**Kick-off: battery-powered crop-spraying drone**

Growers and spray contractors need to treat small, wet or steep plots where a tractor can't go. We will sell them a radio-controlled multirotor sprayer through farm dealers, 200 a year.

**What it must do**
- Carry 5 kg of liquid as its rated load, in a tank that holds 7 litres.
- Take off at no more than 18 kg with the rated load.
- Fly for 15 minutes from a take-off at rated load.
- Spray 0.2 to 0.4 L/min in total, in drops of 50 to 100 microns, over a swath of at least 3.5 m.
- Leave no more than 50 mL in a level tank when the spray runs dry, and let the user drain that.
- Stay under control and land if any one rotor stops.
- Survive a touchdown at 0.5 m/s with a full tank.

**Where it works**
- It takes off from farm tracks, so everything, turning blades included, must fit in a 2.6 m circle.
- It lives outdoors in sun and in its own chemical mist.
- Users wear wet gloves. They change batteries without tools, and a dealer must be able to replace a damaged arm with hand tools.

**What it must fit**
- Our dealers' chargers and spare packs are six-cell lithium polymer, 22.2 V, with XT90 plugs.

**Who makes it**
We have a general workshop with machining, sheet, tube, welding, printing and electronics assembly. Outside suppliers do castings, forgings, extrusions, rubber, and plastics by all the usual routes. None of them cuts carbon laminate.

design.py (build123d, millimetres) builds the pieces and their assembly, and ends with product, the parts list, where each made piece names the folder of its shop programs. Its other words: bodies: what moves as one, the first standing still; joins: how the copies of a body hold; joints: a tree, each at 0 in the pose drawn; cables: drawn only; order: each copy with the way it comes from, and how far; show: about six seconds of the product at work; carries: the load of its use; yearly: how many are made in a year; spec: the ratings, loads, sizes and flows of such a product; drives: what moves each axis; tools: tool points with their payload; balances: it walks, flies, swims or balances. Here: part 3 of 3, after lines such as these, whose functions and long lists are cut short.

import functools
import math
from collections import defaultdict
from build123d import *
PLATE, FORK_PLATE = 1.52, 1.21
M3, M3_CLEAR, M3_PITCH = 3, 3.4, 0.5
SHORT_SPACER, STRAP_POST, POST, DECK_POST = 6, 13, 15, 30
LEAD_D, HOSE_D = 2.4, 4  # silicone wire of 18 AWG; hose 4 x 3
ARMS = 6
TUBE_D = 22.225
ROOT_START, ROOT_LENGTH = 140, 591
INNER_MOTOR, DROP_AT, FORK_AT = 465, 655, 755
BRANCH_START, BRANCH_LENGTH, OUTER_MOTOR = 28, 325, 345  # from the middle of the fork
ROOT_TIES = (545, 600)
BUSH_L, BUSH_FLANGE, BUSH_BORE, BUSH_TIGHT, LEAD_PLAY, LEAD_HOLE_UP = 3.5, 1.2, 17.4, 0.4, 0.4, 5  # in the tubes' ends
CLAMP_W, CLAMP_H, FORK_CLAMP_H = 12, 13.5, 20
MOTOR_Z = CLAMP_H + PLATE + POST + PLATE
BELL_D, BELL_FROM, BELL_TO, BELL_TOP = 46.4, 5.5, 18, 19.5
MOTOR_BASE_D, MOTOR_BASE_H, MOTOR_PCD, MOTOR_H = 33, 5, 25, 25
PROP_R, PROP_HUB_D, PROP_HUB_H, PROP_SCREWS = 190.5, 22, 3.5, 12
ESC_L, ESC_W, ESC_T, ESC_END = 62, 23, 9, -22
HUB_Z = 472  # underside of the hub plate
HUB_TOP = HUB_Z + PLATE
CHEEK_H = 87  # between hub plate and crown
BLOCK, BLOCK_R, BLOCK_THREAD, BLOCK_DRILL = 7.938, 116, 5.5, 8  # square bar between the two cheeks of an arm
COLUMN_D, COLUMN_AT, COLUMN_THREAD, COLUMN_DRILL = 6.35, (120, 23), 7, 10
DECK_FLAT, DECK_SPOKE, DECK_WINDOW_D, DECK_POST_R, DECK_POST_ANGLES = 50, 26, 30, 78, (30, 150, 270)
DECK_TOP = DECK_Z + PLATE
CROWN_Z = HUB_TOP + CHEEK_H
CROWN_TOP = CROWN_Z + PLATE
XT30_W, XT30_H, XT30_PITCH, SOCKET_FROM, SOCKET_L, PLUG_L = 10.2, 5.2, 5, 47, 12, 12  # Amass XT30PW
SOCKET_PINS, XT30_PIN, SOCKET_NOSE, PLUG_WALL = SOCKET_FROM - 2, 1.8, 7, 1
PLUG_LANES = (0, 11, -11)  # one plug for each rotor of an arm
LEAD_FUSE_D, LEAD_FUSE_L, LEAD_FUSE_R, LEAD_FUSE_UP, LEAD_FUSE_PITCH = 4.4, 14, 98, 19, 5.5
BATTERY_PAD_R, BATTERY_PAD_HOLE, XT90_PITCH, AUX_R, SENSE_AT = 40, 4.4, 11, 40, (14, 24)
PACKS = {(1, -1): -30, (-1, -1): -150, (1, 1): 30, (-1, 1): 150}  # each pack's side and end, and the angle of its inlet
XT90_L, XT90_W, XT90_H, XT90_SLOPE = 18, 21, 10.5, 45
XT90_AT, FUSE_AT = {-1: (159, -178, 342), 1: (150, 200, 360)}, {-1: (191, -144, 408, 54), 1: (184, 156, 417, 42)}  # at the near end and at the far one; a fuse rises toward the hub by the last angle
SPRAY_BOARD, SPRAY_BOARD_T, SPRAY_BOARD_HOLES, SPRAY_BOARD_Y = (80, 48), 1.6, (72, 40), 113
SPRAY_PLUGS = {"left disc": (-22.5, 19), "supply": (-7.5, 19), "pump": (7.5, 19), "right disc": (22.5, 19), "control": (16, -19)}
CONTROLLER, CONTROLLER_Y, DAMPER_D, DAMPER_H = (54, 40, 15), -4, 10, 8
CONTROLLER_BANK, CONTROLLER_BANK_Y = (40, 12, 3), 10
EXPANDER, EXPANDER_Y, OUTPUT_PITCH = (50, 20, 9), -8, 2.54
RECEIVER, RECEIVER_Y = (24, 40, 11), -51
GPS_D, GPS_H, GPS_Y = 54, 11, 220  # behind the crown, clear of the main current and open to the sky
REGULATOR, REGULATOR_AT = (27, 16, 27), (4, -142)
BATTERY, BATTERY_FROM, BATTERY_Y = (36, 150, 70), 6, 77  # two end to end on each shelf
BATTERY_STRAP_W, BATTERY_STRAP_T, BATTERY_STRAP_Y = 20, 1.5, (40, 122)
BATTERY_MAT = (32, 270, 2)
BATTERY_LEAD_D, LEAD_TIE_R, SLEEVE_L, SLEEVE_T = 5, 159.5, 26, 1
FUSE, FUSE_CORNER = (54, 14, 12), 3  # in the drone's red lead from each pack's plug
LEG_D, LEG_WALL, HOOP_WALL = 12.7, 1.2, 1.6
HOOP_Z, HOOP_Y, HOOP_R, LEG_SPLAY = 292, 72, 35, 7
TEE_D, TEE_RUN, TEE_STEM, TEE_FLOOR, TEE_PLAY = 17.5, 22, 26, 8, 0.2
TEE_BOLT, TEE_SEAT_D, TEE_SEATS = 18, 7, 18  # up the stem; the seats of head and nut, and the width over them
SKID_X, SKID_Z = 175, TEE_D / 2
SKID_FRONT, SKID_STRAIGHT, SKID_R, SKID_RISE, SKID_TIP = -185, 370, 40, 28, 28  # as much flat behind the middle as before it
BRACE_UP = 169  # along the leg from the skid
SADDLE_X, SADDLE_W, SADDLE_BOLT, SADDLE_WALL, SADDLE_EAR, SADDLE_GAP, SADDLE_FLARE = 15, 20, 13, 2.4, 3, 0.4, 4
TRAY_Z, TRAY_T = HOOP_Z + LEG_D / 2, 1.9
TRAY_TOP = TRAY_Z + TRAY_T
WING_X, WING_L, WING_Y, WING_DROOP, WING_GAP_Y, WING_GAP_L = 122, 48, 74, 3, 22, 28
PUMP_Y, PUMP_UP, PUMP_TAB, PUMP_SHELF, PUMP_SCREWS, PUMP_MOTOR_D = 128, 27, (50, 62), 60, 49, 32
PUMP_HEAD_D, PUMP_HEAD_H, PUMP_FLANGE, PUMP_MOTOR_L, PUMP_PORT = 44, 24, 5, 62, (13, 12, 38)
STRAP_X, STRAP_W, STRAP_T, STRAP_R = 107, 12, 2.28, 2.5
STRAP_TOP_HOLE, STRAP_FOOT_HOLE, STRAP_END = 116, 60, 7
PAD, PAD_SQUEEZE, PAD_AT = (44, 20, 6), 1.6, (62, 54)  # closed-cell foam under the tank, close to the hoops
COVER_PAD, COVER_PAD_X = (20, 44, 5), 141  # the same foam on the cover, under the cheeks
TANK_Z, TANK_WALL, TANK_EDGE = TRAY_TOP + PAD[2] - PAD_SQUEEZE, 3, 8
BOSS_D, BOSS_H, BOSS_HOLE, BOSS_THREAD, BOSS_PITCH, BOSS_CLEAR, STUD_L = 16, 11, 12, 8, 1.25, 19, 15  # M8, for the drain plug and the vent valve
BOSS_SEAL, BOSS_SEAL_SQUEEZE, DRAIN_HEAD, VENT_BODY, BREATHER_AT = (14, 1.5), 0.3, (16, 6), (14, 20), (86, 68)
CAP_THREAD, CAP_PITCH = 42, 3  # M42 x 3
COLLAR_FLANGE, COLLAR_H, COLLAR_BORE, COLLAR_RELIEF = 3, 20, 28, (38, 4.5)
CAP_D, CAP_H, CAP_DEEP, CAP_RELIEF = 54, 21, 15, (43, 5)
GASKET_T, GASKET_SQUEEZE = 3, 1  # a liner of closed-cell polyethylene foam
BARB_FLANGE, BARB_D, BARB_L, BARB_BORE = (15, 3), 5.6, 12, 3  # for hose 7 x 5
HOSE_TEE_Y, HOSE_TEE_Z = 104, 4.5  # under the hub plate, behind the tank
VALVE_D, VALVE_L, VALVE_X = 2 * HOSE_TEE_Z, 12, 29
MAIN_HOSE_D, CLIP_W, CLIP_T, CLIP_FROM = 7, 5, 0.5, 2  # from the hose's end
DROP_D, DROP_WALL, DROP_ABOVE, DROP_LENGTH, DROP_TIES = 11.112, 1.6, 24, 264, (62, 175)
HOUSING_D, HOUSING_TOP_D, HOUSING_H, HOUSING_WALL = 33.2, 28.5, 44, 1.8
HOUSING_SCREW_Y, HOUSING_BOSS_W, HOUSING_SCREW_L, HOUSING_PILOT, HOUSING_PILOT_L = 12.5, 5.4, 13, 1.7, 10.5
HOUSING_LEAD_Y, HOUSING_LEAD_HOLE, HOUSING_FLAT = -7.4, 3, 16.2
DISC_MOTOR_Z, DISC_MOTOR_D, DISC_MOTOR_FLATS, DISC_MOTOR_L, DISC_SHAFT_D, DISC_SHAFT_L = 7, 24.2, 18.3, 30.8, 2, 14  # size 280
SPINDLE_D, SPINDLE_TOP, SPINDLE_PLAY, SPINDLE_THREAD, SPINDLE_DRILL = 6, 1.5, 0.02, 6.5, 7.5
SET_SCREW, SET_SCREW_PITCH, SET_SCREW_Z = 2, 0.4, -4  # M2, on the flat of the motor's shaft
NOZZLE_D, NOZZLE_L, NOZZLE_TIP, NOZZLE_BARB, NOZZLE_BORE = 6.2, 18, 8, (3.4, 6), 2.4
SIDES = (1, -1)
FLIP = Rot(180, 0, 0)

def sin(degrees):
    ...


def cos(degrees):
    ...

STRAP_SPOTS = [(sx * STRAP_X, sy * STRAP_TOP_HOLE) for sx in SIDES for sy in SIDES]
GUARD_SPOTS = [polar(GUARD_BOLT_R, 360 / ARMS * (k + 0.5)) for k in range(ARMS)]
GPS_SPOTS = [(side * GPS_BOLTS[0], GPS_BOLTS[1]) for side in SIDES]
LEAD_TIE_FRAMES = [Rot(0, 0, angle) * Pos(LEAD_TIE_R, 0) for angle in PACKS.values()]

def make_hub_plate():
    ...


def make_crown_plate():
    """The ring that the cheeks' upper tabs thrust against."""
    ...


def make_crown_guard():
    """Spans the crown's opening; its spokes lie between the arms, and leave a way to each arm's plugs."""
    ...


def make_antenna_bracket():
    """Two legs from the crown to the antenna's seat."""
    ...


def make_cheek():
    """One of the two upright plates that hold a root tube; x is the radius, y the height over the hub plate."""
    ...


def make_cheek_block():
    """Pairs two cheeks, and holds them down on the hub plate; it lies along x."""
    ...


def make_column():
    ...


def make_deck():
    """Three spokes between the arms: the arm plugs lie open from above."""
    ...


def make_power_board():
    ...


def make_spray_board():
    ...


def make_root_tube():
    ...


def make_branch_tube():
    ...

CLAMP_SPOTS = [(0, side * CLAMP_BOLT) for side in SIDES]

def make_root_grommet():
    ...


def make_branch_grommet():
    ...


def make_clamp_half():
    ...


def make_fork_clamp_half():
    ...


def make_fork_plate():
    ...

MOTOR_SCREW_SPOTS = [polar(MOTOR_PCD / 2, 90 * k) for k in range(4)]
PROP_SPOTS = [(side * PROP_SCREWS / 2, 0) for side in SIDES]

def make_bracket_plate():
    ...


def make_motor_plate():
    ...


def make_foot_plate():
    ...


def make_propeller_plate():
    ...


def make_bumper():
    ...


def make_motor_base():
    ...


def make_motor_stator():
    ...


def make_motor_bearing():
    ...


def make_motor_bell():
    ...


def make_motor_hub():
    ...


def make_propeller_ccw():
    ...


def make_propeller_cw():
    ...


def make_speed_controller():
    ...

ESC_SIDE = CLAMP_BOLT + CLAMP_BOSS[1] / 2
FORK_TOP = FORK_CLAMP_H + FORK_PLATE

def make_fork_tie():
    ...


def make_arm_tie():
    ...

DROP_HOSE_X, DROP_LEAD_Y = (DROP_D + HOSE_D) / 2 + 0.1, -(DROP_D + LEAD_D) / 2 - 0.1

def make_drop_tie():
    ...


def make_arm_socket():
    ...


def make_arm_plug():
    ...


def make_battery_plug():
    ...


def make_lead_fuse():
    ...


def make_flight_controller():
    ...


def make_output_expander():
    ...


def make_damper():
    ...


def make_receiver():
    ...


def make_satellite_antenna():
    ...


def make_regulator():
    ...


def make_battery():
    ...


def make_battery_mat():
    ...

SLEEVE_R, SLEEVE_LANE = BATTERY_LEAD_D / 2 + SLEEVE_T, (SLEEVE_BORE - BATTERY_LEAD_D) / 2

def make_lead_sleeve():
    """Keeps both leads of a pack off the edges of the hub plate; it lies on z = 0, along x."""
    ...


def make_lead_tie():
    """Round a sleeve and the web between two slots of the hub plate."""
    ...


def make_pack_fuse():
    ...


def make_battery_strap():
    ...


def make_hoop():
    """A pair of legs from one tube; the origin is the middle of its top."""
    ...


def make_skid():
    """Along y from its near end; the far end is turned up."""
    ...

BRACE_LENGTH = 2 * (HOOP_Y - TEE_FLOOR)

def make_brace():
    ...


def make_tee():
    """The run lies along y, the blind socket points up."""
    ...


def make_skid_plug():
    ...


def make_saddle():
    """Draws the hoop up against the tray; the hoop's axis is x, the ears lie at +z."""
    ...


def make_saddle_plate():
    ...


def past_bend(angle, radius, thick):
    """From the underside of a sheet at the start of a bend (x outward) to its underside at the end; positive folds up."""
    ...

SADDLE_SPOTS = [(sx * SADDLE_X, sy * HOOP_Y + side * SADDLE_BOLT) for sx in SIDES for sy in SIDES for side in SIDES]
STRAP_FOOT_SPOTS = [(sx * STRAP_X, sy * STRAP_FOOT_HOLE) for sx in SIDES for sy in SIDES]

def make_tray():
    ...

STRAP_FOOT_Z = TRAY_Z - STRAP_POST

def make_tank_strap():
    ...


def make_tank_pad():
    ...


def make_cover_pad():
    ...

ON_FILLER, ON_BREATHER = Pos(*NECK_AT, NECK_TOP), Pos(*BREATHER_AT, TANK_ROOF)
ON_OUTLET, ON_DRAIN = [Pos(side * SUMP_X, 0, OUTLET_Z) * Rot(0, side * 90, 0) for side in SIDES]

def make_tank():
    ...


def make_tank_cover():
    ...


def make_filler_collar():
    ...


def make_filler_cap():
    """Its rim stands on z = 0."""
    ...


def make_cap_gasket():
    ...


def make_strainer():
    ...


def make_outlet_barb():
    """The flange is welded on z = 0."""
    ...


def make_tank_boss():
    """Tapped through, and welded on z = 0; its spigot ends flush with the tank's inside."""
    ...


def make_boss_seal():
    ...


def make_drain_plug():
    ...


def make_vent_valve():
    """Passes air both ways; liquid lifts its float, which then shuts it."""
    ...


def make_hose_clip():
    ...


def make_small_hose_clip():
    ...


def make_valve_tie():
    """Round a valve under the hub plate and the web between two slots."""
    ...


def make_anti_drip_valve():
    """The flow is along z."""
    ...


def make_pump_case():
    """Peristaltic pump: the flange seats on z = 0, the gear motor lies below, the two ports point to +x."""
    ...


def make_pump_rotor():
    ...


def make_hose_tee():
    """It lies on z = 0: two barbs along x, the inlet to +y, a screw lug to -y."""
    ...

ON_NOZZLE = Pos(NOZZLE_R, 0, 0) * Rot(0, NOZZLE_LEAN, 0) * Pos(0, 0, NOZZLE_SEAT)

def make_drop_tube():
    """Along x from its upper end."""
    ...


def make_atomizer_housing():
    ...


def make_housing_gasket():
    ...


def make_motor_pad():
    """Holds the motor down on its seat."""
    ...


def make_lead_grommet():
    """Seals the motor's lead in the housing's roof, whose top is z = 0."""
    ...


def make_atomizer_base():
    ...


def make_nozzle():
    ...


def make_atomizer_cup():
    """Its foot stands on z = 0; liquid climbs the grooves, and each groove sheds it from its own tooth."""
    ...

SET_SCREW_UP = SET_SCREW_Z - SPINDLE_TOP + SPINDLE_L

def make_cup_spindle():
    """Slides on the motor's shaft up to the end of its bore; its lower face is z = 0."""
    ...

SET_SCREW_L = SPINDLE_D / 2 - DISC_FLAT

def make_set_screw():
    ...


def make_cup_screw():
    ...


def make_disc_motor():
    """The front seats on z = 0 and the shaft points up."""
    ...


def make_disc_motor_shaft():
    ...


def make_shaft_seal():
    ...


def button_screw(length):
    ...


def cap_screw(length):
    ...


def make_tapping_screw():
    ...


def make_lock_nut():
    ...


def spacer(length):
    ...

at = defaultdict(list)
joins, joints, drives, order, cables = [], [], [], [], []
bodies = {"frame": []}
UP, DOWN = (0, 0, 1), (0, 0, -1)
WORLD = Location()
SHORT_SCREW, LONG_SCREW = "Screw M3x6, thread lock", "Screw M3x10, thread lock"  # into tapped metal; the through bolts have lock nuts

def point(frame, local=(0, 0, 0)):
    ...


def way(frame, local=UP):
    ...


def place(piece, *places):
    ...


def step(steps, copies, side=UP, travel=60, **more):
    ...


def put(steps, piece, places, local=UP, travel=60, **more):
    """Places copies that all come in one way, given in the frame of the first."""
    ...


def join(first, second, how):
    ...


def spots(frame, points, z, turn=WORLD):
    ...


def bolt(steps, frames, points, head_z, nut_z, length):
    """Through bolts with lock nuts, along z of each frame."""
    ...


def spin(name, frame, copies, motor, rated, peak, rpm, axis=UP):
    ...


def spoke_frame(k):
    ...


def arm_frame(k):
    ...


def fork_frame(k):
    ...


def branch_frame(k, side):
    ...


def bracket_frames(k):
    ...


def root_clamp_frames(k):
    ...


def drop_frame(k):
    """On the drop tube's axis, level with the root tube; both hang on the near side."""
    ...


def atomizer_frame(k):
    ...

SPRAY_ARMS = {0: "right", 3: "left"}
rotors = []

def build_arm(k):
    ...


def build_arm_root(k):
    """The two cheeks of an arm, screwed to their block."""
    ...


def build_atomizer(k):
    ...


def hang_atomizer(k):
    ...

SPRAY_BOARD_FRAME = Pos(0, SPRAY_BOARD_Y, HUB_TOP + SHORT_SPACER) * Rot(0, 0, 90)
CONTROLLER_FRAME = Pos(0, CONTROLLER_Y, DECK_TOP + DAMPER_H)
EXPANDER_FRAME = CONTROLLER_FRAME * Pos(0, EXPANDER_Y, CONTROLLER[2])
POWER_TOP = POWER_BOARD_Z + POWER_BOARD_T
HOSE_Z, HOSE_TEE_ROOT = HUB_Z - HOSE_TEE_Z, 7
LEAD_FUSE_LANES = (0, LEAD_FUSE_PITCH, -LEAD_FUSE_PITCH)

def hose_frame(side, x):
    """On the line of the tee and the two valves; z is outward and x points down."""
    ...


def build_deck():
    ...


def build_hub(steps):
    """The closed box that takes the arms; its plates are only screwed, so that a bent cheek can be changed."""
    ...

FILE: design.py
def build_airframe():
    steps = []
    hub, sockets = build_hub(steps)
    for k in range(ARMS):  # an arm goes in, and comes off, by its four root bolts and its plugs
        spoke = spoke_frame(k)
        step(steps, [f"@arm {k + 1}"], UP, 100)
        bolt(steps, root_clamp_frames(k), CLAMP_SPOTS, CLAMP_H + PLATE, -CLAMP_H - PLATE, 35)
        plugs = place("Arm plug", *[spoke * Pos(SOCKET_FROM + SOCKET_L, lane, POWER_TOP) for lane in PLUG_LANES])
        steps.append({"put": plugs, "path": [point(spoke, (SOCKET_NOSE + 2, 0, 0)), [0, 0, 100]]})
        joins.extend([plug, socket, "press"] for plug, socket in zip(plugs, sockets[len(PLUG_LANES) * k:]))
        put(steps, "Lead fuse", [spoke * Pos(LEAD_FUSE_R, lane, HUB_TOP + LEAD_FUSE_UP) for lane in LEAD_FUSE_LANES], travel=90)  # they come in the arm's red leads
    put(steps, "Crown guard", [Pos(0, 0, CROWN_TOP)], travel=10)
    put(steps, "Antenna bracket", [Pos(0, 0, CROWN_TOP)], travel=10)
    put(steps, "Screw M3x10", spots(WORLD, GUARD_SPOTS + GPS_SPOTS, CROWN_TOP + PLATE), travel=12)
    for x, y in GUARD_SPOTS + GPS_SPOTS:  # each nut comes in from the side, between two arms
        steps.append({"put": place("Lock nut", Pos(x, y, CROWN_Z) * FLIP), "path": [[0, 0, -8], [round(2 * x), round(2 * y), 0]]})
    put(steps, "Satellite antenna", [Pos(0, GPS_Y, CROWN_TOP + PLATE)], travel=10)
    put(steps, "Lock nut", [Pos(0, GPS_Y, CROWN_TOP) * FLIP], travel=8)
    join(put(steps, "Cover pad", [Pos(side * COVER_PAD_X, 0, HUB_Z - COVER_PAD[2]) for side in SIDES], DOWN, 10), hub, "glue")
    order.append({"group": "airframe", "steps": steps})


def leg_frame(side, y):
    """At the skid, z up the leg."""
    return Pos(side * SKID_X, y, SKID_Z) * Rot(0, -side * LEG_SPLAY, 0)


PUMP_FRAME = Pos(0, PUMP_Y, TRAY_Z + 2 * TRAY_T + PUMP_UP) * Plane(x_dir=UP, z_dir=(1, 0, 0), origin=(0, 0, 0)).location


def brace_tee_frame(side, y):
    return leg_frame(side, y * HOOP_Y) * Pos(0, 0, BRACE_UP) * Rot(y * 90, 0, 0)


def bolt_tee(steps, frames, head_side):
    bolt(steps, [f * Pos(0, 0, TEE_BOLT) * Rot(head_side * 90, 0, 0) for f in frames], [(0, 0)], TEE_SEATS / 2, -TEE_SEATS / 2, 25)


def build_undercarriage():
    """The tees are bonded on their tubes in a jig; legs and braces are bolted into them."""
    feet = defaultdict(list)
    for y in SIDES:
        steps = []
        hoop = put(steps, "Hoop", [Pos(0, y * HOOP_Y, HOOP_Z)])
        for side in SIDES:
            leg = leg_frame(side, y * HOOP_Y)
            join(step(steps, place("Tee", brace_tee_frame(side, y)), way(leg, DOWN), BRACE_UP + 10), hoop, "glue")
            feet[side] += put(steps, "Tee", [leg], DOWN, 25)
            bolt_tee(steps, [leg], -y)
        order.append({"group": f"legs {y}", "steps": steps})
    step(order, ["@legs 1"])
    for side in SIDES:
        put(order, "Brace", [leg_frame(side, -BRACE_LENGTH / 2) * Pos(0, 0, BRACE_UP) * Rot(0, 0, 90)], (-1, 0, 0), 25)
    step(order, ["@legs -1"], (0, -1, 0), 25)
    for side in SIDES:
        for y in SIDES:
            bolt_tee(order, [brace_tee_frame(side, y)], -y)
    for side in SIDES:
        frame = Pos(side * SKID_X, SKID_FRONT, SKID_Z)
        skid = put(order, "Skid", [frame], (0, 1, 0), HOOP_Y + TEE_RUN - SKID_FRONT)
        join(skid, feet[side], "glue")
        tip = frame * Pos(0, SKID_STRAIGHT, SKID_R) * Rot(SKID_RISE, 0, 0) * Pos(0, SKID_TIP, -SKID_R) * Rot(-90, 0, 0)
        for end in (frame * Rot(90, 0, 0), tip):
            join(put(order, "Skid plug", [end], travel=12), skid, "press")
    tray = put(order, "Tray", [Pos(0, 0, TRAY_Z)], travel=20)
    put(order, "Saddle plate", [Pos(0, y * HOOP_Y, TRAY_TOP) for y in SIDES], travel=10)
    put(order, "Saddle", [Pos(side * SADDLE_X, y * HOOP_Y, HOOP_Z) for y in SIDES for side in SIDES], DOWN, 20)
    bolt(order, [WORLD], SADDLE_SPOTS, TRAY_TOP + PLATE, TRAY_Z - SADDLE_GAP - SADDLE_EAR, 12)
    put(order, "Strap post", spots(WORLD, STRAP_FOOT_SPOTS, STRAP_FOOT_Z), DOWN, 20)
    put(order, SHORT_SCREW, spots(WORLD, STRAP_FOOT_SPOTS, TRAY_TOP), travel=8)
    pump = step(order, [*place("Pump case", PUMP_FRAME), *place("Pump rotor", PUMP_FRAME)], way(PUMP_FRAME), PUMP_MOTOR_L + 5)
    put(order, SHORT_SCREW, spots(PUMP_FRAME, [(0, side * PUMP_SCREWS / 2) for side in SIDES], -TRAY_T, FLIP), travel=8)
    spin("pump", PUMP_FRAME, pump[1:], pump, 0.12, 0.4, 300)
    join(put(order, "Tank pad", [Pos(sx * PAD_AT[0], sy * PAD_AT[1], TRAY_TOP) for sx in SIDES for sy in SIDES], travel=10), tray, "glue")


TANK_FRAME = Pos(0, 0, TANK_Z)
FILLER_FRAME, OUTLET_FRAME = TANK_FRAME * ON_FILLER, TANK_FRAME * ON_OUTLET
BOSS_FRAMES = [TANK_FRAME * ON_DRAIN, TANK_FRAME * ON_BREATHER]
DRAIN_FRAME, VENT_FRAME = [frame * Pos(0, 0, BOSS_H + BOSS_SEAL[1] - BOSS_SEAL_SQUEEZE) for frame in BOSS_FRAMES]


def build_tank():
    steps = []
    tank = put(steps, "Tank", [TANK_FRAME])
    for piece, frame in (("Filler collar", FILLER_FRAME), ("Outlet barb", OUTLET_FRAME), *[("Tank boss", frame) for frame in BOSS_FRAMES]):
        join(put(steps, piece, [frame], travel=25), tank, "weld")  # spin welds
    for boss, piece, frame in zip(BOSS_FRAMES, ("Drain plug", "Vent valve"), (DRAIN_FRAME, VENT_FRAME)):
        put(steps, "Boss seal", [boss * Pos(0, 0, BOSS_H)], travel=10)
        put(steps, piece, [frame], travel=STUD_L + 2)
    put(steps, "Hose clip", [VENT_FRAME * Pos(0, 0, VENT_BODY[1] + CLIP_FROM)], travel=12)
    order.append({"group": "tank", "steps": steps})
    step(order, ["@tank"], UP, 70)
    put(order, "Tank cover", [TANK_FRAME], travel=60)
    put(order, "Strainer", [FILLER_FRAME * Pos(0, 0, COLLAR_H)], travel=30)
    steps, roof = [], COLLAR_H + GASKET_T - GASKET_SQUEEZE
    cap = put(steps, "Filler cap", [FILLER_FRAME * Pos(0, 0, roof - CAP_DEEP)])
    gasket = put(steps, "Cap gasket", [FILLER_FRAME * Pos(0, 0, roof - GASKET_T)], DOWN, 20)
    join(gasket, cap, "press")  # tucked in behind the thread
    order.append({"group": "cap", "steps": steps})
    step(order, ["@cap"], UP, 20)
    bodies["cap"] = cap + gasket
    joints.append({"name": "filler cap", "type": "screw", "on": "frame", "moves": "cap", "at": point(FILLER_FRAME), "axis": list(UP), "pitch": CAP_PITCH, "range": [0, 1680], "comes_out": True})


def wing_frame(side):
    """On the middle of a battery shelf; x is outward."""
    return Pos(0, 0, TRAY_Z) * Rot(0, 0, 90 - 90 * side) * Pos(WING_X, 0) * past_bend(-WING_DROOP, TRAY_T, TRAY_T) * Pos(BATTERY_FROM + BATTERY[0] / 2, 0, TRAY_T)


def pack_frame(side):
    """Between the two packs of a shelf, level with their undersides."""
    return wing_frame(side) * Pos(0, 0, BATTERY_MAT[2])


def battery_plug_frame(side, end):
    """Between the two halves of the plug, x away from the pack."""
    x, y, z = XT90_AT[end]
    return Pos(side * x, y, z) * Rot(0, 0, 90 - 90 * side) * Rot(0, -XT90_SLOPE, 0)


def pack_fuse_frame(side, end):
    """In the middle of a pack's fuse; x is the way to the hub."""
    x, y, z, rise = FUSE_AT[end]
    return Plane((side * x, y, z), x_dir=(0, -end * cos(rise), sin(rise)), z_dir=(0, end * sin(rise), cos(rise))).location


def fit_pack(side, end):
    along = side * end
    put(order, "Pack fuse", [pack_fuse_frame(side, end) * Pos(0, 0, -FUSE[2] / 2)], travel=30)  # it comes in the drone's red lead
    pack = put(order, "Battery", [pack_frame(side) * Pos(0, along * BATTERY_Y)], (1, 0, 0), 80)
    straps = put(order, "Battery strap", [wing_frame(side) * Pos(0, along * y) for y in BATTERY_STRAP_Y], in_place="threaded")
    join(straps, pack + ["Tray-1"], "tie")  # closed by hook and loop, and opened for each change of packs
    plug = battery_plug_frame(side, end) * Pos(0, 0, -XT90_H / 2)
    step(order, place("Battery socket", plug * Pos(-XT90_L, 0)) + place("Battery plug", plug), (0, end, 0), 30)  # each half hangs on its leads; they are plugged together before a flight


def build_drone():
    for k in range(ARMS):
        build_arm(k)
        build_arm_root(k)
    for k in SPRAY_ARMS:
        build_atomizer(k)
    build_deck()
    build_airframe()
    build_undercarriage()
    build_tank()
    step(order, ["@airframe"], UP, 60)
    for y in SIDES:
        put(order, "Tank strap", [Pos(side * STRAP_X, y * (STRAP_TOP_HOLE + STRAP_END), HUB_Z - STRAP_T) * Rot(0, 0, -y * 90) for side in SIDES], (-1, 0, 0), 70)
    put(order, LONG_SCREW, spots(WORLD, STRAP_FOOT_SPOTS, STRAP_FOOT_Z - STRAP_T, FLIP), travel=10)
    bolt(order, [WORLD], STRAP_SPOTS, HUB_TOP, HUB_Z - STRAP_T, 10)
    for k in SPRAY_ARMS:
        hang_atomizer(k)
    port_z, port_y, port_x = PUMP_PORT
    hose_ends = [OUTLET_FRAME * Pos(0, 0, BARB_FLANGE[1]), Pos(0, HOSE_TEE_Y + 6, HOSE_Z) * Rot(-90, 0, 90),
                 *[PUMP_FRAME * Pos(port_x - 10, side * port_y, port_z) * Rot(0, 90, 180) for side in SIDES]]
    for end in hose_ends:
        put(order, "Hose clip", [end * Pos(0, 0, CLIP_FROM)], travel=12)  # pinched on the hose, behind the barb
    for side in SIDES:
        join(put(order, "Battery mat", [wing_frame(side)], (1, 0, 0), 80), ["Tray-1"], "glue")
    for side, end in PACKS:
        fit_pack(side, end)
    for frame in LEAD_TIE_FRAMES:
        sleeve = put(order, "Lead sleeve", [Pos(0, 0, HUB_TOP) * frame], travel=15)
        join(put(order, "Lead tie", [Pos(0, 0, HUB_TOP) * frame * Plane.YZ.location], in_place="tied"), sleeve + ["Hub plate-1"], "tie")
    for name, k, seat in rotors:
        bodies[name] += put(order, "Propeller CW" if k % 2 else "Propeller CCW", [seat], travel=26)
        bodies[name] += put(order, "Propeller plate", [seat * Pos(0, 0, PROP_HUB_H)], travel=22)
        bodies[name] += put(order, LONG_SCREW, spots(seat, PROP_SPOTS, PROP_HUB_H + PLATE), travel=12)


build_drone()

# ================================================================ Cables and hoses
# 22.2 V: four 6 Ah packs in parallel (150 A each), each through its own XT90-S plug (90 A), 80 A fuse and 10 AWG leads to its own inlet of the power board.
#   Power board -> for each of 18 speed controllers (30 A) an XT30 plug (30 A), a 25 A fuse and a red and a black 18 AWG lead in the root tube -> three 18 AWG wires to its motor (22 A).
#   Supply current of     a rotor   an arm   a pack   all
#   hover                   5 A      15 A     23 A    90 A
#   full thrust            13 A      40 A     60 A   240 A, where the flight controller limits it
#   0.55 N m at 6500 rpm   19 A      57 A     85 A   340 A, for the moment in which a rotor speeds up; 21 A in its phases
#   Power board's divider, 11 to 1 -> sense lead -> flight controller, which warns at 21.6 V, and stops the pump and lands at 21 V. The packs never switch off in flight.
# 5 V 3 A: power board, 3 A fuse -> regulator -> flight controller, which feeds receiver, output expander and GPS antenna through their leads.
# 12 V 3 A: power board, 3 A fuse -> 2 A fuse and step-down converter on the spray board -> three MOSFETs -> pump (0.8 A) and the two disc motors (0.55 A each).
# Signals: flight controller -> CAN lead -> output expander, one output and one lead for each speed controller; controller's outputs 1 and 2 -> the spray board's microcontroller.
# No brakes or encoders: commutation is sensorless. The transmitter's disarm switch stops all drives, and the battery plugs isolate them.
# Liquid: sump -> pump, which shuts the line when it stands -> tee -> anti-drip valves -> one unbroken hose through each cross arm -> nozzles -> cups.
#   Every joint has a clip; against blocked jets the pump's sprung rollers slip at 2 bar, and hose and clips bear 6. Air: tank's roof -> float vent valve -> open hose.
RED, DARK, GREY, CLEAR = "#b3202a rubber", "black rubber", "#d8d8d8 plastic", "#d9dbd2 plastic"
X, Y = (1, 0, 0), (0, 1, 0)
BACK_X, BACK_Y = (-1, 0, 0), (0, -1, 0)
SIGNAL_D = 1.4
OUTPUT_ORDER = (3, 2, 4, 1, 5, 0)  # the arms along the expander, from left to right


def run(frame, *stations):
    return [["frame", point(frame, spot), way(frame, heading)] for spot, heading in stations]


def cable(d, finish, *runs):
    cables.append({"d": d, "finish": finish, "through": [station for part in runs for station in part]})


def u_turn(x, start, end):
    """A half circle beyond x, from the lane (y, z) start to the lane end."""
    dy, dz = end[0] - start[0], end[1] - start[1]
    return [((x, *start), X), ((x + math.hypot(dy, dz) / 2, start[0] + dy / 2, start[1] + dz / 2), (0, dy, dz)), ((x, *end), BACK_X)]


def wire_arm(k):
    arm, fork, spoke = arm_frame(k), fork_frame(k), spoke_frame(k)
    beside, above = ESC_SIDE + ESC_T / 2, FORK_TOP + ESC_T / 2
    # For each speed controller: red, black and signal lead, as (lane in the root tube, place on the controller's end)
    lanes = [[((1.4, 6.5), (1.4, above)), ((-1.4, 6.5), (-1.4, above)), ((0, 4), (0, above + 2.5))],
             *[[((s * 6, 3.2), (s * beside, 3.2)), ((s * 6, 0.5), (s * beside, 0.5)), ((s * 3.5, 4), (s * beside, 7))] for s in SIDES]]
    to_fork = lambda lane, end, start: [*run(arm, ((ROOT_START - start, *lane), X)), *run(fork, *u_turn(ESC_END, lane, end))]
    for n, (red, black, signal) in enumerate(lanes):
        plus, minus = [run(spoke, ((SOCKET_FROM + SOCKET_L + PLUG_L, PLUG_LANES[n] + pole * XT30_PITCH / 2, POWER_TOP + XT30_H / 2), X)) for pole in SIDES]
        fuse_out, fuse_in = [run(spoke, ((LEAD_FUSE_R + end * LEAD_FUSE_L / 2, LEAD_FUSE_LANES[n], HUB_TOP + LEAD_FUSE_UP), X)) for end in SIDES]
        cable(LEAD_D, RED, plus, fuse_in)
        cable(LEAD_D, RED, fuse_out, to_fork(*red, 6))
        cable(LEAD_D, DARK, minus, run(spoke, ((LEAD_FUSE_R + 4, (0, 1, -1)[n] * LEAD_D - 2, HUB_TOP + LEAD_FUSE_UP - 4), X)), to_fork(*black, 6))
        across = (0, 1.6, -1.6)[n]
        output = (3 * OUTPUT_ORDER.index(k) + n - (3 * ARMS - 1) / 2) * OUTPUT_PITCH
        cable(SIGNAL_D, DARK, run(EXPANDER_FRAME, ((output, 0, EXPANDER[2]), UP)),
              run(spoke, ((46, across, DECK_TOP + 47), X), ((80, across, DECK_TOP + 36), (1, 0, -0.8)), ((102, across, DECK_TOP + 4), (0.5, 0, -1))), to_fork(*signal, 10))
    brackets, on_tube = bracket_frames(k), (TUBE_D + LEAD_D) / 2
    for y in (-LEAD_D, 0, LEAD_D):  # the three phases lie side by side
        entry = ((MOTOR_BASE_D / 2 + 0.5, y, MOTOR_Z + 2.4), BACK_X)
        cable(LEAD_D, DARK if y else RED, run(fork, ((ESC_END - ESC_L, y, above), BACK_X)),
              run(arm, ((DROP_AT - 8, y, above - 2), (-1, 0, -0.2)), ((ROOT_TIES[1] + 4, y, on_tube), BACK_X), ((ROOT_TIES[0] - 4, y, on_tube), BACK_X)), run(brackets[0], entry))
        for side, bracket in zip((-1, 1), brackets[1:]):
            cable(LEAD_D, DARK, run(fork, ((ESC_END, side * beside + y, -6), X), ((-4, side * 17 + y, -6), (1, -side * 0.4, 0))),
                  run(branch_frame(k, side), ((BRANCH_START - 3, y, -LEAD_HOLE_UP), X), ((BRANCH_START + 4, y, -LEAD_HOLE_UP), X)),
                  run(bracket, ((BRANCH_START + BRANCH_LENGTH - OUTER_MOTOR - 4, y, LEAD_HOLE_UP), X), ((MOTOR_BASE_D / 2 - 1, y, LEAD_HOLE_UP), X), ((29, y, 19), UP), entry))

def wire_atomizer(k):
    arm, fork, drop, head, side = arm_frame(k), fork_frame(k), drop_frame(k), atomizer_frame(k), cos(360 / ARMS * k)
    near, down = -side, [-z for z in (DROP_TIES[0] - 4, DROP_TIES[1] + 4)]
    on_line = lambda *places: [station for x in places for station in run(hose_frame(side, x), ((0, 0, 0), UP))]
    cable(HOSE_D, CLEAR, on_line(HOSE_TEE_ROOT, VALVE_X - VALVE_L / 2))
    cable(HOSE_D, CLEAR, on_line(VALVE_X + VALVE_L / 2, VALVE_X + VALVE_L / 2 + NOZZLE_BARB[1]),
          run(WORLD, ((side * 53, 91, HUB_Z - 3.5), (-side * 0.1, -1, 0.1)), ((side * 53, 66, HUB_TOP + 3), (side * 0.4, -1, 0.2)), ((side * 76, 50, HUB_TOP + 4), (side, -0.7, 0)),
              ((side * 94, 18, HUB_TOP + 7), (side * 0.45, -1, 0.15)), ((side * 114, 1, HUB_TOP + 11.5), (side, -0.1, 0.1))),
          run(arm, ((ROOT_START - 3, 0, -6), X)),
          run(fork, ((ESC_END, 0, -6), X), ((-4, 0, -24), DOWN), ((-30, near * 5, -52), BACK_X), ((-66, near * 15, -38), (-1, near * 0.2, 0.15))),
          run(drop, *[((DROP_HOSE_X, 0, z), DOWN) for z in down]), run(head, ((28, 0, 84), (1, 0, -0.3)), ((50, 0, 62), DOWN)),
          run(head * ON_NOZZLE, ((0, 0, NOZZLE_L + 12), DOWN), ((0, 0, NOZZLE_L), DOWN)))
    plug = SPRAY_PLUGS[f"{SPRAY_ARMS[k]} disc"]
    lane = (side * 4, -4.5)
    cable(LEAD_D, DARK, run(SPRAY_BOARD_FRAME, ((*plug, SPRAY_BOARD_T), UP)),
          run(WORLD, ((side * 20 - 14, 80 + side * 12, DECK_TOP + 12), (side * 0.6, -1, 0.2)), ((side * 62, 50, DECK_TOP + 18), (side, -0.9, 0)), ((side * 90, 16, DECK_TOP + 12), (side * 0.7, -0.6, -0.6))), run(arm, ((ROOT_START - 14, *lane), X)),
          run(fork, ((ESC_END, *lane), X), ((-9, lane[0], -19), DOWN), ((-26, lane[0], -34), BACK_X)),
          run(drop, ((18, DROP_LEAD_Y - 1, -33), BACK_X), *[((0, DROP_LEAD_Y, z), DOWN) for z in down]),
          run(head, ((0, HOUSING_LEAD_Y - 1.5, HOUSING_H + 18), DOWN), ((0, HOUSING_LEAD_Y, HOUSING_H + 3), DOWN), ((0, HOUSING_LEAD_Y, DISC_MOTOR_Z + DISC_MOTOR_L), DOWN)))


def wire_battery(side, end):
    pack, plug, inlet = pack_frame(side), battery_plug_frame(side, end), Rot(0, 0, PACKS[side, end])
    along, face, tip = side * end, -BATTERY[0] / 2, BATTERY_Y + BATTERY[1] / 2
    starts = [run(pack, ((face + x, along * tip, up), (0, along, 0))) for x, up in ((5, 6), (8, 12))]
    fuse, beside = pack_fuse_frame(side, end), -(FUSE[2] + BATTERY_LEAD_D) / 2 - 1.5  # the black lead passes beside the fuse
    for pole, finish, start in zip(SIDES, (RED, DARK), starts):
        lane = along * pole * XT90_PITCH / 2
        tied = (along * pole * SLEEVE_LANE, HUB_TOP + SLEEVE_R)
        cable(BATTERY_LEAD_D, finish, start, run(plug, ((-XT90_L, lane, 0), X)))
        fuse_in, fuse_out = [run(fuse, ((x * FUSE[0] / 2, 0, 0 if pole > 0 else beside), X)) for x in (-1, 1)]
        from_plug = [run(plug, ((XT90_L, lane, 0), X)), fuse_in]
        to_board = [fuse_out, run(inlet, ((206, lane / 2, HUB_TOP - 12), (-0.7, 0, 0.8)), *[((LEAD_TIE_R + x * SLEEVE_L / 2, *tied), BACK_X) for x in SIDES],
                                  ((DECK_POST_R, 1.2 * lane, POWER_TOP + 14), (-1, 0, 0.2)), ((BATTERY_PAD_R + 16, lane, POWER_TOP + 16), BACK_X), ((BATTERY_PAD_R, lane, POWER_TOP), DOWN))]
        for part in ([from_plug, to_board] if pole > 0 else [from_plug + to_board]):  # only the red lead is cut
            cable(BATTERY_LEAD_D, finish, *part)


def wire_hub():
    on_board = lambda name, heading: run(SPRAY_BOARD_FRAME, ((*SPRAY_PLUGS[name], SPRAY_BOARD_T), heading))
    on_bank = lambda x, heading: run(CONTROLLER_FRAME, ((x, CONTROLLER_BANK_Y, CONTROLLER[2] + CONTROLLER_BANK[2]), heading))
    front, over = CONTROLLER_Y - CONTROLLER[1] / 2, DECK_TOP + DAMPER_H + CONTROLLER[2] + 15
    port_z, port_y, port_x = PUMP_PORT
    cable(LEAD_D, RED, run(WORLD, ((0, AUX_R, POWER_TOP), UP), ((-2, AUX_R + 14, POWER_TOP + 15), Y), ((-10, 88, POWER_TOP + 22), (-0.4, 1, 0))), on_board("supply", DOWN))
    cable(LEAD_D, RED, run(WORLD, ((0, -AUX_R, POWER_TOP), UP), ((6, -AUX_R - 14, POWER_TOP + 14), (0.3, -1, 0)), ((10, REGULATOR_AT[1] + REGULATOR[1] / 2, HUB_TOP + 12), BACK_Y)))
    cable(LEAD_D, RED, run(WORLD, ((-4, REGULATOR_AT[1] + REGULATOR[1] / 2, HUB_TOP + 22), Y), ((-12, -98, DECK_TOP + 9), (-0.2, 1, 0.3)), ((-18, front, DECK_TOP + 15), Y)))
    cable(2, RED, run(WORLD, ((*SENSE_AT, POWER_TOP), UP), ((11, SENSE_AT[1] + 14, POWER_TOP + 15), Y), ((9, 66, DECK_TOP + 8), UP), ((9, 24, over), BACK_Y)), on_bank(9, DOWN))
    cable(LEAD_D, RED, on_bank(16, UP), run(WORLD, ((16, 22, over - 3), Y), ((18, 104, DECK_TOP + 8), (0, 1, -0.5))), on_board("control", DOWN))
    cable(2, DARK, on_bank(-16, UP), run(EXPANDER_FRAME, ((-16, 12, EXPANDER[2] + 7), BACK_Y), ((-16, 6, EXPANDER[2]), DOWN)))
    cable(LEAD_D, DARK, on_board("pump", UP), run(WORLD, ((-26, 144, HUB_TOP + 32), Y), ((-36, 178, HUB_TOP), DOWN), ((-76, PUMP_Y + 14, 372), (-0.3, -0.3, -1))),
          run(PUMP_FRAME, ((0, 0, -PUMP_MOTOR_L), UP)))
    cable(2, RED, run(WORLD, ((6, RECEIVER_Y + 10, DECK_TOP + RECEIVER[2]), UP), ((10, front, DECK_TOP + 19), Y)))
    cable(2, DARK, run(WORLD, ((0, GPS_Y - GPS_D / 2, CROWN_TOP + 5), BACK_Y), ((0, 166, CROWN_Z - 2), (0, -1, -0.7)), ((-8, 124, over + 4), BACK_Y), ((-4, 24, over), BACK_Y)), on_bank(-4, DOWN))
    for x, low in ((36, 440), (42, 468)):  # the receiver's aerials
        cable(1.2, GREY, run(WORLD, ((x / 2 - 12, RECEIVER_Y - RECEIVER[1] / 2, DECK_TOP + 5), BACK_Y), ((x - 18, -104, DECK_TOP + 4), (0.4, -1, 0)), ((x - 4, -160, DECK_TOP), (0.2, -1, -0.4)), ((x, -176, low), DOWN)))
    on_barb = lambda frame, root: run(frame, ((0, 0, root), UP), ((0, 0, root + BARB_L), UP))
    cable(MAIN_HOSE_D, CLEAR, on_barb(VENT_FRAME, VENT_BODY[1]),
          run(WORLD, ((104, 90, HUB_TOP + 60), (0.65, 0.75, 0)), ((130, 132, HUB_TOP - 2), (0, 0.1, -1)), ((104, 134, 420), (-0.5, 0, -1)), ((90, 130, 370), DOWN)))  # open, behind the tank, inboard of the packs
    cable(MAIN_HOSE_D, CLEAR, on_barb(OUTLET_FRAME, BARB_FLANGE[1]),
          run(WORLD, ((70, 24, 289), (0.1, 1, -0.2)), ((72, HOOP_Y, HOOP_Z - (LEG_D + MAIN_HOSE_D) / 2), Y), ((68, 116, 320), (-0.1, 0.1, 1)), ((62, 118, 376), UP), ((38, 118, 400), BACK_X)),
          run(PUMP_FRAME, ((port_x, port_y, port_z), BACK_X), ((port_x - 10, port_y, port_z), BACK_X)))
    cable(MAIN_HOSE_D, CLEAR, run(PUMP_FRAME, ((port_x - 10, -port_y, port_z), X), ((port_x, -port_y, port_z), X)),
          run(WORLD, ((4, 162, 438), UP), ((0, HOSE_TEE_Y + 28, HOSE_Z), BACK_Y), ((0, HOSE_TEE_Y + 6, HOSE_Z), BACK_Y)))


for number in range(ARMS):
    wire_arm(number)
for number in SPRAY_ARMS:
    wire_atomizer(number)
for corner in PACKS:
    wire_battery(*corner)
wire_hub()

if __name__ == "__main__":
    def copies(name, piece):
        return [spot * piece for spot in at[name]]

    assembly = Compound(children=[
        *copies("Hub plate", make_hub_plate()),  # Hub plate
        *copies("Crown plate", make_crown_plate()),  # Crown plate
        *copies("Crown guard", make_crown_guard()),  # Crown guard
        *copies("Antenna bracket", make_antenna_bracket()),  # Antenna bracket
        *copies("Cheek", make_cheek()),  # Cheek
        *copies("Cheek block", make_cheek_block()),  # Cheek block
        *copies("Column", make_column()),  # Column
        *copies("Deck", make_deck()),  # Deck
        *copies("Power board", make_power_board()),  # Power board
        *copies("Spray board", make_spray_board()),  # Spray board
        *copies("Root tube", make_root_tube()),  # Root tube
        *copies("Branch tube", make_branch_tube()),  # Branch tube
        *copies("Root grommet", make_root_grommet()),  # Root grommet
        *copies("Branch grommet", make_branch_grommet()),  # Branch grommet
        *copies("Clamp half", make_clamp_half()),  # Clamp half
        *copies("Fork clamp half", make_fork_clamp_half()),  # Fork clamp half
        *copies("Fork plate", make_fork_plate()),  # Fork plate
        *copies("Bracket plate", make_bracket_plate()),  # Bracket plate
        *copies("Motor plate", make_motor_plate()),  # Motor plate
        *copies("Foot plate", make_foot_plate()),  # Foot plate
        *copies("Propeller plate", make_propeller_plate()),  # Propeller plate
        *copies("Bumper", make_bumper()),  # Bumper
        *copies("Motor base", make_motor_base()),  # Motor base
        *copies("Motor stator", make_motor_stator()),  # Motor stator
        *copies("Motor bearing", make_motor_bearing()),  # Motor bearing
        *copies("Motor bell", make_motor_bell()),  # Motor bell
        *copies("Motor hub", make_motor_hub()),  # Motor hub
        *copies("Propeller CCW", make_propeller_ccw()),  # Propeller CCW
        *copies("Propeller CW", make_propeller_cw()),  # Propeller CW
        *copies("Speed controller", make_speed_controller()),  # Speed controller
        *copies("Fork tie", make_fork_tie()),  # Fork tie
        *copies("Arm tie", make_arm_tie()),  # Arm tie
        *copies("Drop tie", make_drop_tie()),  # Drop tie
        *copies("Arm socket", make_arm_socket()),  # Arm socket
        *copies("Arm plug", make_arm_plug()),  # Arm plug
        *copies("Battery plug", make_battery_plug()),  # Battery plug
        *copies("Battery socket", make_battery_plug()),  # Battery socket
        *copies("Lead fuse", make_lead_fuse()),  # Lead fuse
        *copies("Flight controller", make_flight_controller()),  # Flight controller
        *copies("Output expander", make_output_expander()),  # Output expander
        *copies("Damper", make_damper()),  # Damper
        *copies("Receiver", make_receiver()),  # Receiver
        *copies("Satellite antenna", make_satellite_antenna()),  # Satellite antenna
        *copies("Regulator", make_regulator()),  # Regulator
        *copies("Battery", make_battery()),  # Battery
        *copies("Battery mat", make_battery_mat()),  # Battery mat
        *copies("Lead tie", make_lead_tie()),  # Lead tie
        *copies("Pack fuse", make_pack_fuse()),  # Pack fuse
        *copies("Lead sleeve", make_lead_sleeve()),  # Lead sleeve
        *copies("Battery strap", make_battery_strap()),  # Battery strap
        *copies("Hoop", make_hoop()),  # Hoop
        *copies("Skid", make_skid()),  # Skid
        *copies("Brace", make_brace()),  # Brace
        *copies("Tee", make_tee()),  # Tee
        *copies("Skid plug", make_skid_plug()),  # Skid plug
        *copies("Saddle", make_saddle()),  # Saddle
        *copies("Saddle plate", make_saddle_plate()),  # Saddle plate
        *copies("Tray", make_tray()),  # Tray
        *copies("Tank strap", make_tank_strap()),  # Tank strap
        *copies("Tank pad", make_tank_pad()),  # Tank pad
        *copies("Cover pad", make_cover_pad()),  # Cover pad
        *copies("Tank", make_tank()),  # Tank
        *copies("Tank cover", make_tank_cover()),  # Tank cover
        *copies("Filler collar", make_filler_collar()),  # Filler collar
        *copies("Filler cap", make_filler_cap()),  # Filler cap
        *copies("Cap gasket", make_cap_gasket()),  # Cap gasket
        *copies("Strainer", make_strainer()),  # Strainer
        *copies("Outlet barb", make_outlet_barb()),  # Outlet barb
        *copies("Tank boss", make_tank_boss()),  # Tank boss
        *copies("Boss seal", make_boss_seal()),  # Boss seal
        *copies("Drain plug", make_drain_plug()),  # Drain plug
        *copies("Vent valve", make_vent_valve()),  # Vent valve
        *copies("Hose clip", make_hose_clip()),  # Hose clip
        *copies("Small hose clip", make_small_hose_clip()),  # Small hose clip
        *copies("Valve tie", make_valve_tie()),  # Valve tie
        *copies("Anti-drip valve", make_anti_drip_valve()),  # Anti-drip valve
        *copies("Pump case", make_pump_case()),  # Pump case
        *copies("Pump rotor", make_pump_rotor()),  # Pump rotor
        *copies("Hose tee", make_hose_tee()),  # Hose tee
        *copies("Drop tube", make_drop_tube()),  # Drop tube
        *copies("Atomizer housing", make_atomizer_housing()),  # Atomizer housing
        *copies("Housing gasket", make_housing_gasket()),  # Housing gasket
        *copies("Motor pad", make_motor_pad()),  # Motor pad
        *copies("Lead grommet", make_lead_grommet()),  # Lead grommet
        *copies("Atomizer base", make_atomizer_base()),  # Atomizer base
        *copies("Nozzle", make_nozzle()),  # Nozzle
        *copies("Atomizer cup", make_atomizer_cup()),  # Atomizer cup
        *copies("Cup spindle", make_cup_spindle()),  # Cup spindle
        *copies("Cup screw", make_cup_screw()),  # Cup screw
        *copies("Spindle screw, thread lock", make_set_screw()),  # Spindle screw, thread lock
        *copies("Disc motor", make_disc_motor()),  # Disc motor
        *copies("Disc motor shaft", make_disc_motor_shaft()),  # Disc motor shaft
        *copies("Shaft seal", make_shaft_seal()),  # Shaft seal
        *copies(SHORT_SCREW, button_screw(6)),  # Screw M3x6, thread lock
        *copies(LONG_SCREW, button_screw(10)),  # Screw M3x10, thread lock
        *copies("Screw M3x10", button_screw(10)),  # Screw M3x10
        *copies("Screw M3x12", button_screw(12)),  # Screw M3x12
        *copies("Screw M3x16", button_screw(16)),  # Screw M3x16
        *copies("Screw M3x22", button_screw(22)),  # Screw M3x22
        *copies("Screw M3x25", button_screw(25)),  # Screw M3x25
        *copies("Screw M3x35", button_screw(35)),  # Screw M3x35
        *copies("Screw M3x45", cap_screw(45)),  # Screw M3x45
        *copies("Screw M3x50", cap_screw(50)),  # Screw M3x50
        *copies("Tapping screw", make_tapping_screw()),  # Tapping screw
        *copies("Lock nut", make_lock_nut()),  # Lock nut
        *copies("Post", spacer(POST)),  # Post
        *copies("Strap post", spacer(STRAP_POST)),  # Strap post
        *copies("Deck post", spacer(DECK_POST)),  # Deck post
        *copies("Board spacer", spacer(SHORT_SPACER)),  # Board spacer
    ])

MOTOR = "brushless outrunner motor 4010, 370 KV, 22.2 V 22 A, long shaft 4"
DISC_MOTOR = "small brushed DC motor 280, 12 V 0.55 A, 10000 rpm, with a flat on its shaft and suppression capacitors"
PUMP = "peristaltic pump with gear motor and sprung rollers, 12 V 10 W, 300 rpm, 0.4 L/min"
XT90 = "XT90-S anti-spark connector pair, 90 A"
SCREWS = {SHORT_SCREW: "ISO7380 M3x6", LONG_SCREW: "ISO7380 M3x10", **{f"Screw M3x{n}": f"ISO7380 M3x{n}" for n in (10, 12, 16, 22, 25, 35)}, **{f"Screw M3x{n}": f"ISO4762 M3x{n}" for n in (45, 50)}}
BLACK, BRIGHT = "black anodised", "plain aluminium"
AL6061, AL5052 = "aluminium 6061-T6", "aluminium 5052-H32"


def made(name, material, finish, **more):
    return {name: {"folder": name.lower().replace(" ", "_"), "material": material, "finish": finish, **more}}


def bought(name, what, material, finish, grams, **more):
    return {name: {"bought": what, "material": material, "finish": finish, "grams": grams, **more}}


def thread(male, start, end, d=M3, pitch=M3_PITCH):
    return {"male": male, "d": d, "pitch": pitch, "from": list(start), "to": list(end)}


def threaded_spacer(name, length, finish, grams):
    return bought(name, f"aluminium round spacer M3 x {length}, threaded, outside 6", "aluminium", finish, grams, threads=[thread(False, (0, 0, 0), (0, 0, length))])


def turns(rotor, disc, pump):
    return {**{name: rotor * (-1 if k % 2 else 1) for name, k, _ in rotors}, "right disc": -disc, "left disc": -disc, "pump": pump}


product = {
    "name": "Eighteen-rotor crop-spraying drone",
    "yearly": 200,
    "pieces": {
        **made("Hub plate", AL6061, BLACK), **made("Crown plate", AL6061, BLACK), **made("Crown guard", AL6061, BLACK), **made("Cheek", AL6061, BLACK), **made("Deck", AL6061, BLACK),
        **made("Column", AL6061, BLACK, threads=[thread(False, (0, 0, 0), (0, 0, COLUMN_THREAD)), thread(False, (0, 0, CHEEK_H), (0, 0, CHEEK_H - COLUMN_THREAD))]),
        **made("Cheek block", AL6061, BLACK, threads=[thread(False, (0, 0, -BLOCK / 2), (0, 0, BLOCK / 2)), *[thread(False, (side * CLAMP_H, 0, 0), (side * (CLAMP_H - BLOCK_THREAD), 0, 0)) for side in SIDES]]),
        **made("Antenna bracket", AL6061, BLACK),
        **made("Power board", "FR4", "green"), **made("Spray board", "FR4", "green"),
        **made("Root tube", AL6061, BLACK), **made("Branch tube", AL6061, BLACK), **made("Drop tube", AL6061, BLACK),
        **made("Clamp half", "PA6-GF30", "black plastic"), **made("Fork clamp half", "PA6-GF30", "black plastic"),
        **made("Fork plate", AL6061, BLACK), **made("Bracket plate", AL6061, BLACK), **made("Motor plate", AL6061, BLACK),
        **made("Foot plate", AL6061, BLACK), **made("Propeller plate", AL6061, BLACK),
        **made("Hoop", AL6061, BRIGHT), **made("Skid", AL6061, BRIGHT), **made("Brace", AL6061, BRIGHT),
        **made("Tee", "PA6-GF30", "#d5d5d0 plastic"), **made("Saddle", "PA6-GF30", "black plastic"),
        **made("Saddle plate", AL6061, BRIGHT), **made("Tray", AL5052, BLACK), **made("Tank strap", AL5052, BLACK),
        **made("Tank pad", "foam", "black rubber"), **made("Cover pad", "foam", "black rubber"), **made("Battery mat", "foam", "black rubber"),
        # The coloured HDPE and PP are UV-stabilised grades
        **made("Tank", "HDPE", "#d9ad0c plastic"), **made("Tank cover", "ASA", "#15692f plastic"), **made("Outlet barb", "HDPE", "#d9ad0c plastic"),
        **made("Tank boss", "HDPE", "#d9ad0c plastic", threads=[thread(False, (0, 0, BOSS_H), (0, 0, -TANK_WALL), BOSS_THREAD, BOSS_PITCH)]),
        **made("Filler collar", "HDPE", "#d9ad0c plastic", threads=[thread(True, (0, 0, COLLAR_H), (0, 0, COLLAR_FLANGE + COLLAR_RELIEF[1]), CAP_THREAD, CAP_PITCH)]),
        **made("Filler cap", "HDPE", "#15692f plastic", threads=[thread(False, (0, 0, 0), (0, 0, CAP_DEEP - CAP_RELIEF[1]), CAP_THREAD, CAP_PITCH)]),
        **made("Cap gasket", "foam", "white plastic"), **made("Housing gasket", "rubber FKM", "black rubber"),
        **made("Atomizer housing", "PP", "#c4202a plastic"), **made("Atomizer base", "PP", "#c4202a plastic"), **made("Nozzle", AL6061, BLACK),
        **made("Atomizer cup", "acetal (POM)", "black plastic"),
        **made("Cup spindle", "stainless steel 303", "stainless steel",
               threads=[thread(False, (0, 0, 0), (0, 0, SPINDLE_THREAD)), thread(False, (-SPINDLE_D / 2, 0, SET_SCREW_UP), (-DISC_SHAFT_D / 2, 0, SET_SCREW_UP), SET_SCREW, SET_SCREW_PITCH)]),
        **bought("Motor base", MOTOR, "aluminium 7075", BLACK, 14, threads=[thread(False, (x, y, 0), (x, y, MOTOR_BASE_H)) for x, y in MOTOR_SCREW_SPOTS]),
        **bought("Motor stator", MOTOR, "copper on silicon steel", "copper", 48),
        **bought("Motor bearing", MOTOR, "stainless steel", "steel", 1),
        **bought("Motor bell", MOTOR, "aluminium and steel", BRIGHT, 42),
        **bought("Motor hub", MOTOR, "aluminium 7075", "#b5532a paint", 4, threads=[thread(False, (x, y, MOTOR_H), (x, y, BELL_TOP)) for x, y in PROP_SPOTS]),
        **bought("Propeller CCW", "carbon fibre propeller 15 x 5.5 inch, CCW", "carbon fibre", "#202020 plastic", 21),
        **bought("Propeller CW", "carbon fibre propeller 15 x 5.5 inch, CW", "carbon fibre", "#202020 plastic", 21),
        **bought("Speed controller", "brushless speed controller 30 A, 6S, opto, sealed in its sleeve", "FR4", "#26282c plastic", 26),
        **bought("Arm socket", "XT30PW-F board socket, 30 A", "PA66", "#e0b020 plastic", 1.5), **bought("Arm plug", "XT30U-M cable plug, 30 A", "PA66", "#e0b020 plastic", 1.2),
        **bought("Battery socket", XT90, "PA66", "#d79a20 plastic", 9), **bought("Battery plug", XT90, "PA66", "#d79a20 plastic", 7),
        **bought("Battery", "lithium polymer battery 6S 22.2 V 6 Ah 25C, with balance lead, thermistor and a protection board for charging", "lithium polymer", "#c9c9c6 plastic", 780),
        **bought("Pack fuse", "MIDI fuse 80 A 32 V, bolted between ring lugs in a sleeve", "copper in polyolefin", "black plastic", 14),
        **bought("Lead fuse", "axial fuse 25 A 32 V, soldered in the lead, in a sleeve", "copper in polyolefin", "#8c1c22 plastic", 0.5),
        **bought("Lead sleeve", "silicone sleeve 8 x 1, 26 long", "silicone", "black rubber", 0.9),
        **bought("Battery strap", "hook and loop strap 20 x 300", "fabric", "black fabric", 6, flexible=True),
        **bought("Flight controller", "flight controller 5 V with gyroscopes, accelerometers and barometer, battery voltage input, CAN, 10 outputs", "ABS", "#8d9092 plastic", 45),
        **bought("Output expander", "CAN to PWM output expander, 5 V, 18 outputs", "ABS", "#c8cbcd plastic", 12),
        **bought("Damper", "self-adhesive silicone gel damper 10 x 8", "silicone", "#404040 rubber", 0.6),
        **bought("Receiver", "radio receiver 2.4 GHz, 5 V, two aerials", "ABS", "#55585a plastic", 12),
        **bought("Satellite antenna", "GPS antenna with compass, 5 V, M3 stud", "ASA", "#26282c plastic", 30, threads=[thread(True, (0, 0, 0), (0, 0, -6))]),
        **bought("Regulator", "switching regulator 22.2 V to 5 V 3 A, fused, in a finned case", "aluminium", BRIGHT, 22),
        **bought("Pump case", PUMP, "PA6-GF30 and steel", "#303236 plastic", 205, threads=[thread(False, (0, side * PUMP_SCREWS / 2, 0), (0, side * PUMP_SCREWS / 2, PUMP_FLANGE)) for side in SIDES]),
        **bought("Pump rotor", PUMP, "acetal and stainless steel", "white plastic", 15),
        **bought("Hose tee", "reducing hose tee 5 x 3 x 3 with screw lug", "acetal (POM)", "white plastic", 2),
        **bought("Anti-drip valve", "in-line duckbill check valve for hose 4 x 3, opens at 0.05 bar, FKM", "PP", "white plastic", 0.8),
        **bought("Hose clip", "stepless ear clip 6.8 to 8", "stainless steel", "stainless steel", 0.7),
        **bought("Small hose clip", "one-ear clip 3.7 to 4.7", "stainless steel", "stainless steel", 0.2),
        **bought("Boss seal", "flat sealing washer 8 x 14 x 1.5, FKM", "rubber FKM", "black rubber", 0.3),
        **bought("Drain plug", "knurled screw plug M8 x 15, head 16", "PP", "black plastic", 1.5, threads=[thread(True, (0, 0, 0), (0, 0, -STUD_L), BOSS_THREAD, BOSS_PITCH)]),
        **bought("Vent valve", "float vent valve M8 x 15, barb for hose 7 x 5, FKM seat", "PP", "white plastic", 3, threads=[thread(True, (0, 0, 0), (0, 0, -STUD_L), BOSS_THREAD, BOSS_PITCH)]),
        **bought("Motor pad", "self-adhesive foam pad 10 x 4", "foam", "black rubber", 0.05),
        **bought("Lead grommet", "sleeve grommet for lead 2.4, hole 3", "silicone", "black rubber", 0.02),
        **bought("Strainer", "filler strainer basket 28 x 28, 50 mesh", "PP", "white plastic", 2),
        **bought("Disc motor", DISC_MOTOR, "steel", "zinc steel", 41.5), **bought("Disc motor shaft", DISC_MOTOR, "stainless steel", "steel", 0.3),
        **bought("Shaft seal", "rotary shaft seal 2 x 8 x 3, FKM", "rubber FKM", "black rubber", 0.2),
        **bought("Cup screw", "knurled thumb screw M3 x 8 with collar, head 7.5, nylon locking patch", "stainless steel", "blackened steel", 2, threads=[thread(True, (0, 0, 0), (0, 0, -8))]),
        **bought("Bumper", "self-adhesive rubber foot 13 x 10", "rubber EPDM", "black rubber", 1.5),
        **bought("Root grommet", "open rubber grommet for round tube 22", "rubber EPDM", "black rubber", 0.5),
        **bought("Branch grommet", "rubber grommet for round tube 22, slot for three leads", "rubber EPDM", "black rubber", 0.9),
        **bought("Skid plug", "ribbed plug for round tube 12.7", "LDPE", "black plastic", 0.8),
        **bought("Fork tie", "cable tie 3.6 x 250, nylon, 180 N", "pa66", "black plastic", 1, flexible=True),
        **bought("Arm tie", "cable tie 3.6 x 140, nylon, 180 N", "pa66", "black plastic", 0.6, flexible=True),
        **bought("Lead tie", "cable tie 3.6 x 140, nylon, 180 N", "pa66", "black plastic", 0.3, flexible=True),
        **bought("Valve tie", "cable tie 3.6 x 140, nylon, 180 N", "pa66", "black plastic", 0.3, flexible=True),
        **bought("Drop tie", "cable tie 3.6 x 140, nylon, 180 N", "pa66", "black plastic", 0.4, flexible=True),
        **{name: {"bought": size, "material": "stainless steel", "finish": "blackened steel"} for name, size in SCREWS.items()},
        "Tapping screw": {"bought": f"TAPPING 2.2x{HOUSING_SCREW_L}", "material": "stainless steel", "finish": "stainless steel"},
        "Spindle screw, thread lock": {"bought": f"ISO4026 M{SET_SCREW}x{SET_SCREW_L}", "material": "stainless steel", "finish": "stainless steel"},
        "Lock nut": {"bought": "ISO10511 M3", "material": "stainless steel", "finish": "stainless steel"},
        **threaded_spacer("Post", POST, BLACK, 0.9), **threaded_spacer("Deck post", DECK_POST, BRIGHT, 1.8),
        **threaded_spacer("Strap post", STRAP_POST, BLACK, 0.8), **threaded_spacer("Board spacer", SHORT_SPACER, BRIGHT, 0.35),
    },
    "bodies": bodies,
    "joins": joins,
    "joints": joints,
    "drives": drives,
    "cables": cables,
    "order": order,
    "tools": [{"on": "Tank-1", "at": [0, 0, TANK_Z + TANK_WALL], "payload_kg": 5}],
    "carries": [{"on": ["Tank-1"], "newtons": 69}],  # filled to the strainer's floor, 7 kg
    "balances": True,
    "show": [{"move": turns(360, 0, 0), "seconds": 1.5},
             {"move": turns(1440, 1440, 0), "seconds": 1.5, "steady": True},
             {"move": turns(4320, 5760, 720), "seconds": 3, "steady": True}],
    "spec": {"grams": 11000,
             "volts": 22.2, "watts": 1900, "run_hours": 0.25, "use": "outdoor", "rpm": 4300,  # watts at take-off, rpm with the tank half empty
             "flows": [{"of": "water", "bar": 0, "in": point(FILLER_FRAME, (0, 0, -10)), "out": point(OUTLET_FRAME, (0, 0, BARB_L)), "bore": 2.5},
                       *[{"of": "water", "bar": 0.25, "in": point(atomizer_frame(k) * ON_NOZZLE, (0, 0, NOZZLE_L)), "out": point(atomizer_frame(k) * ON_NOZZLE, (0, 0, 1 - NOZZLE_TIP)), "bore": 0.8} for k in SPRAY_ARMS]]},
}
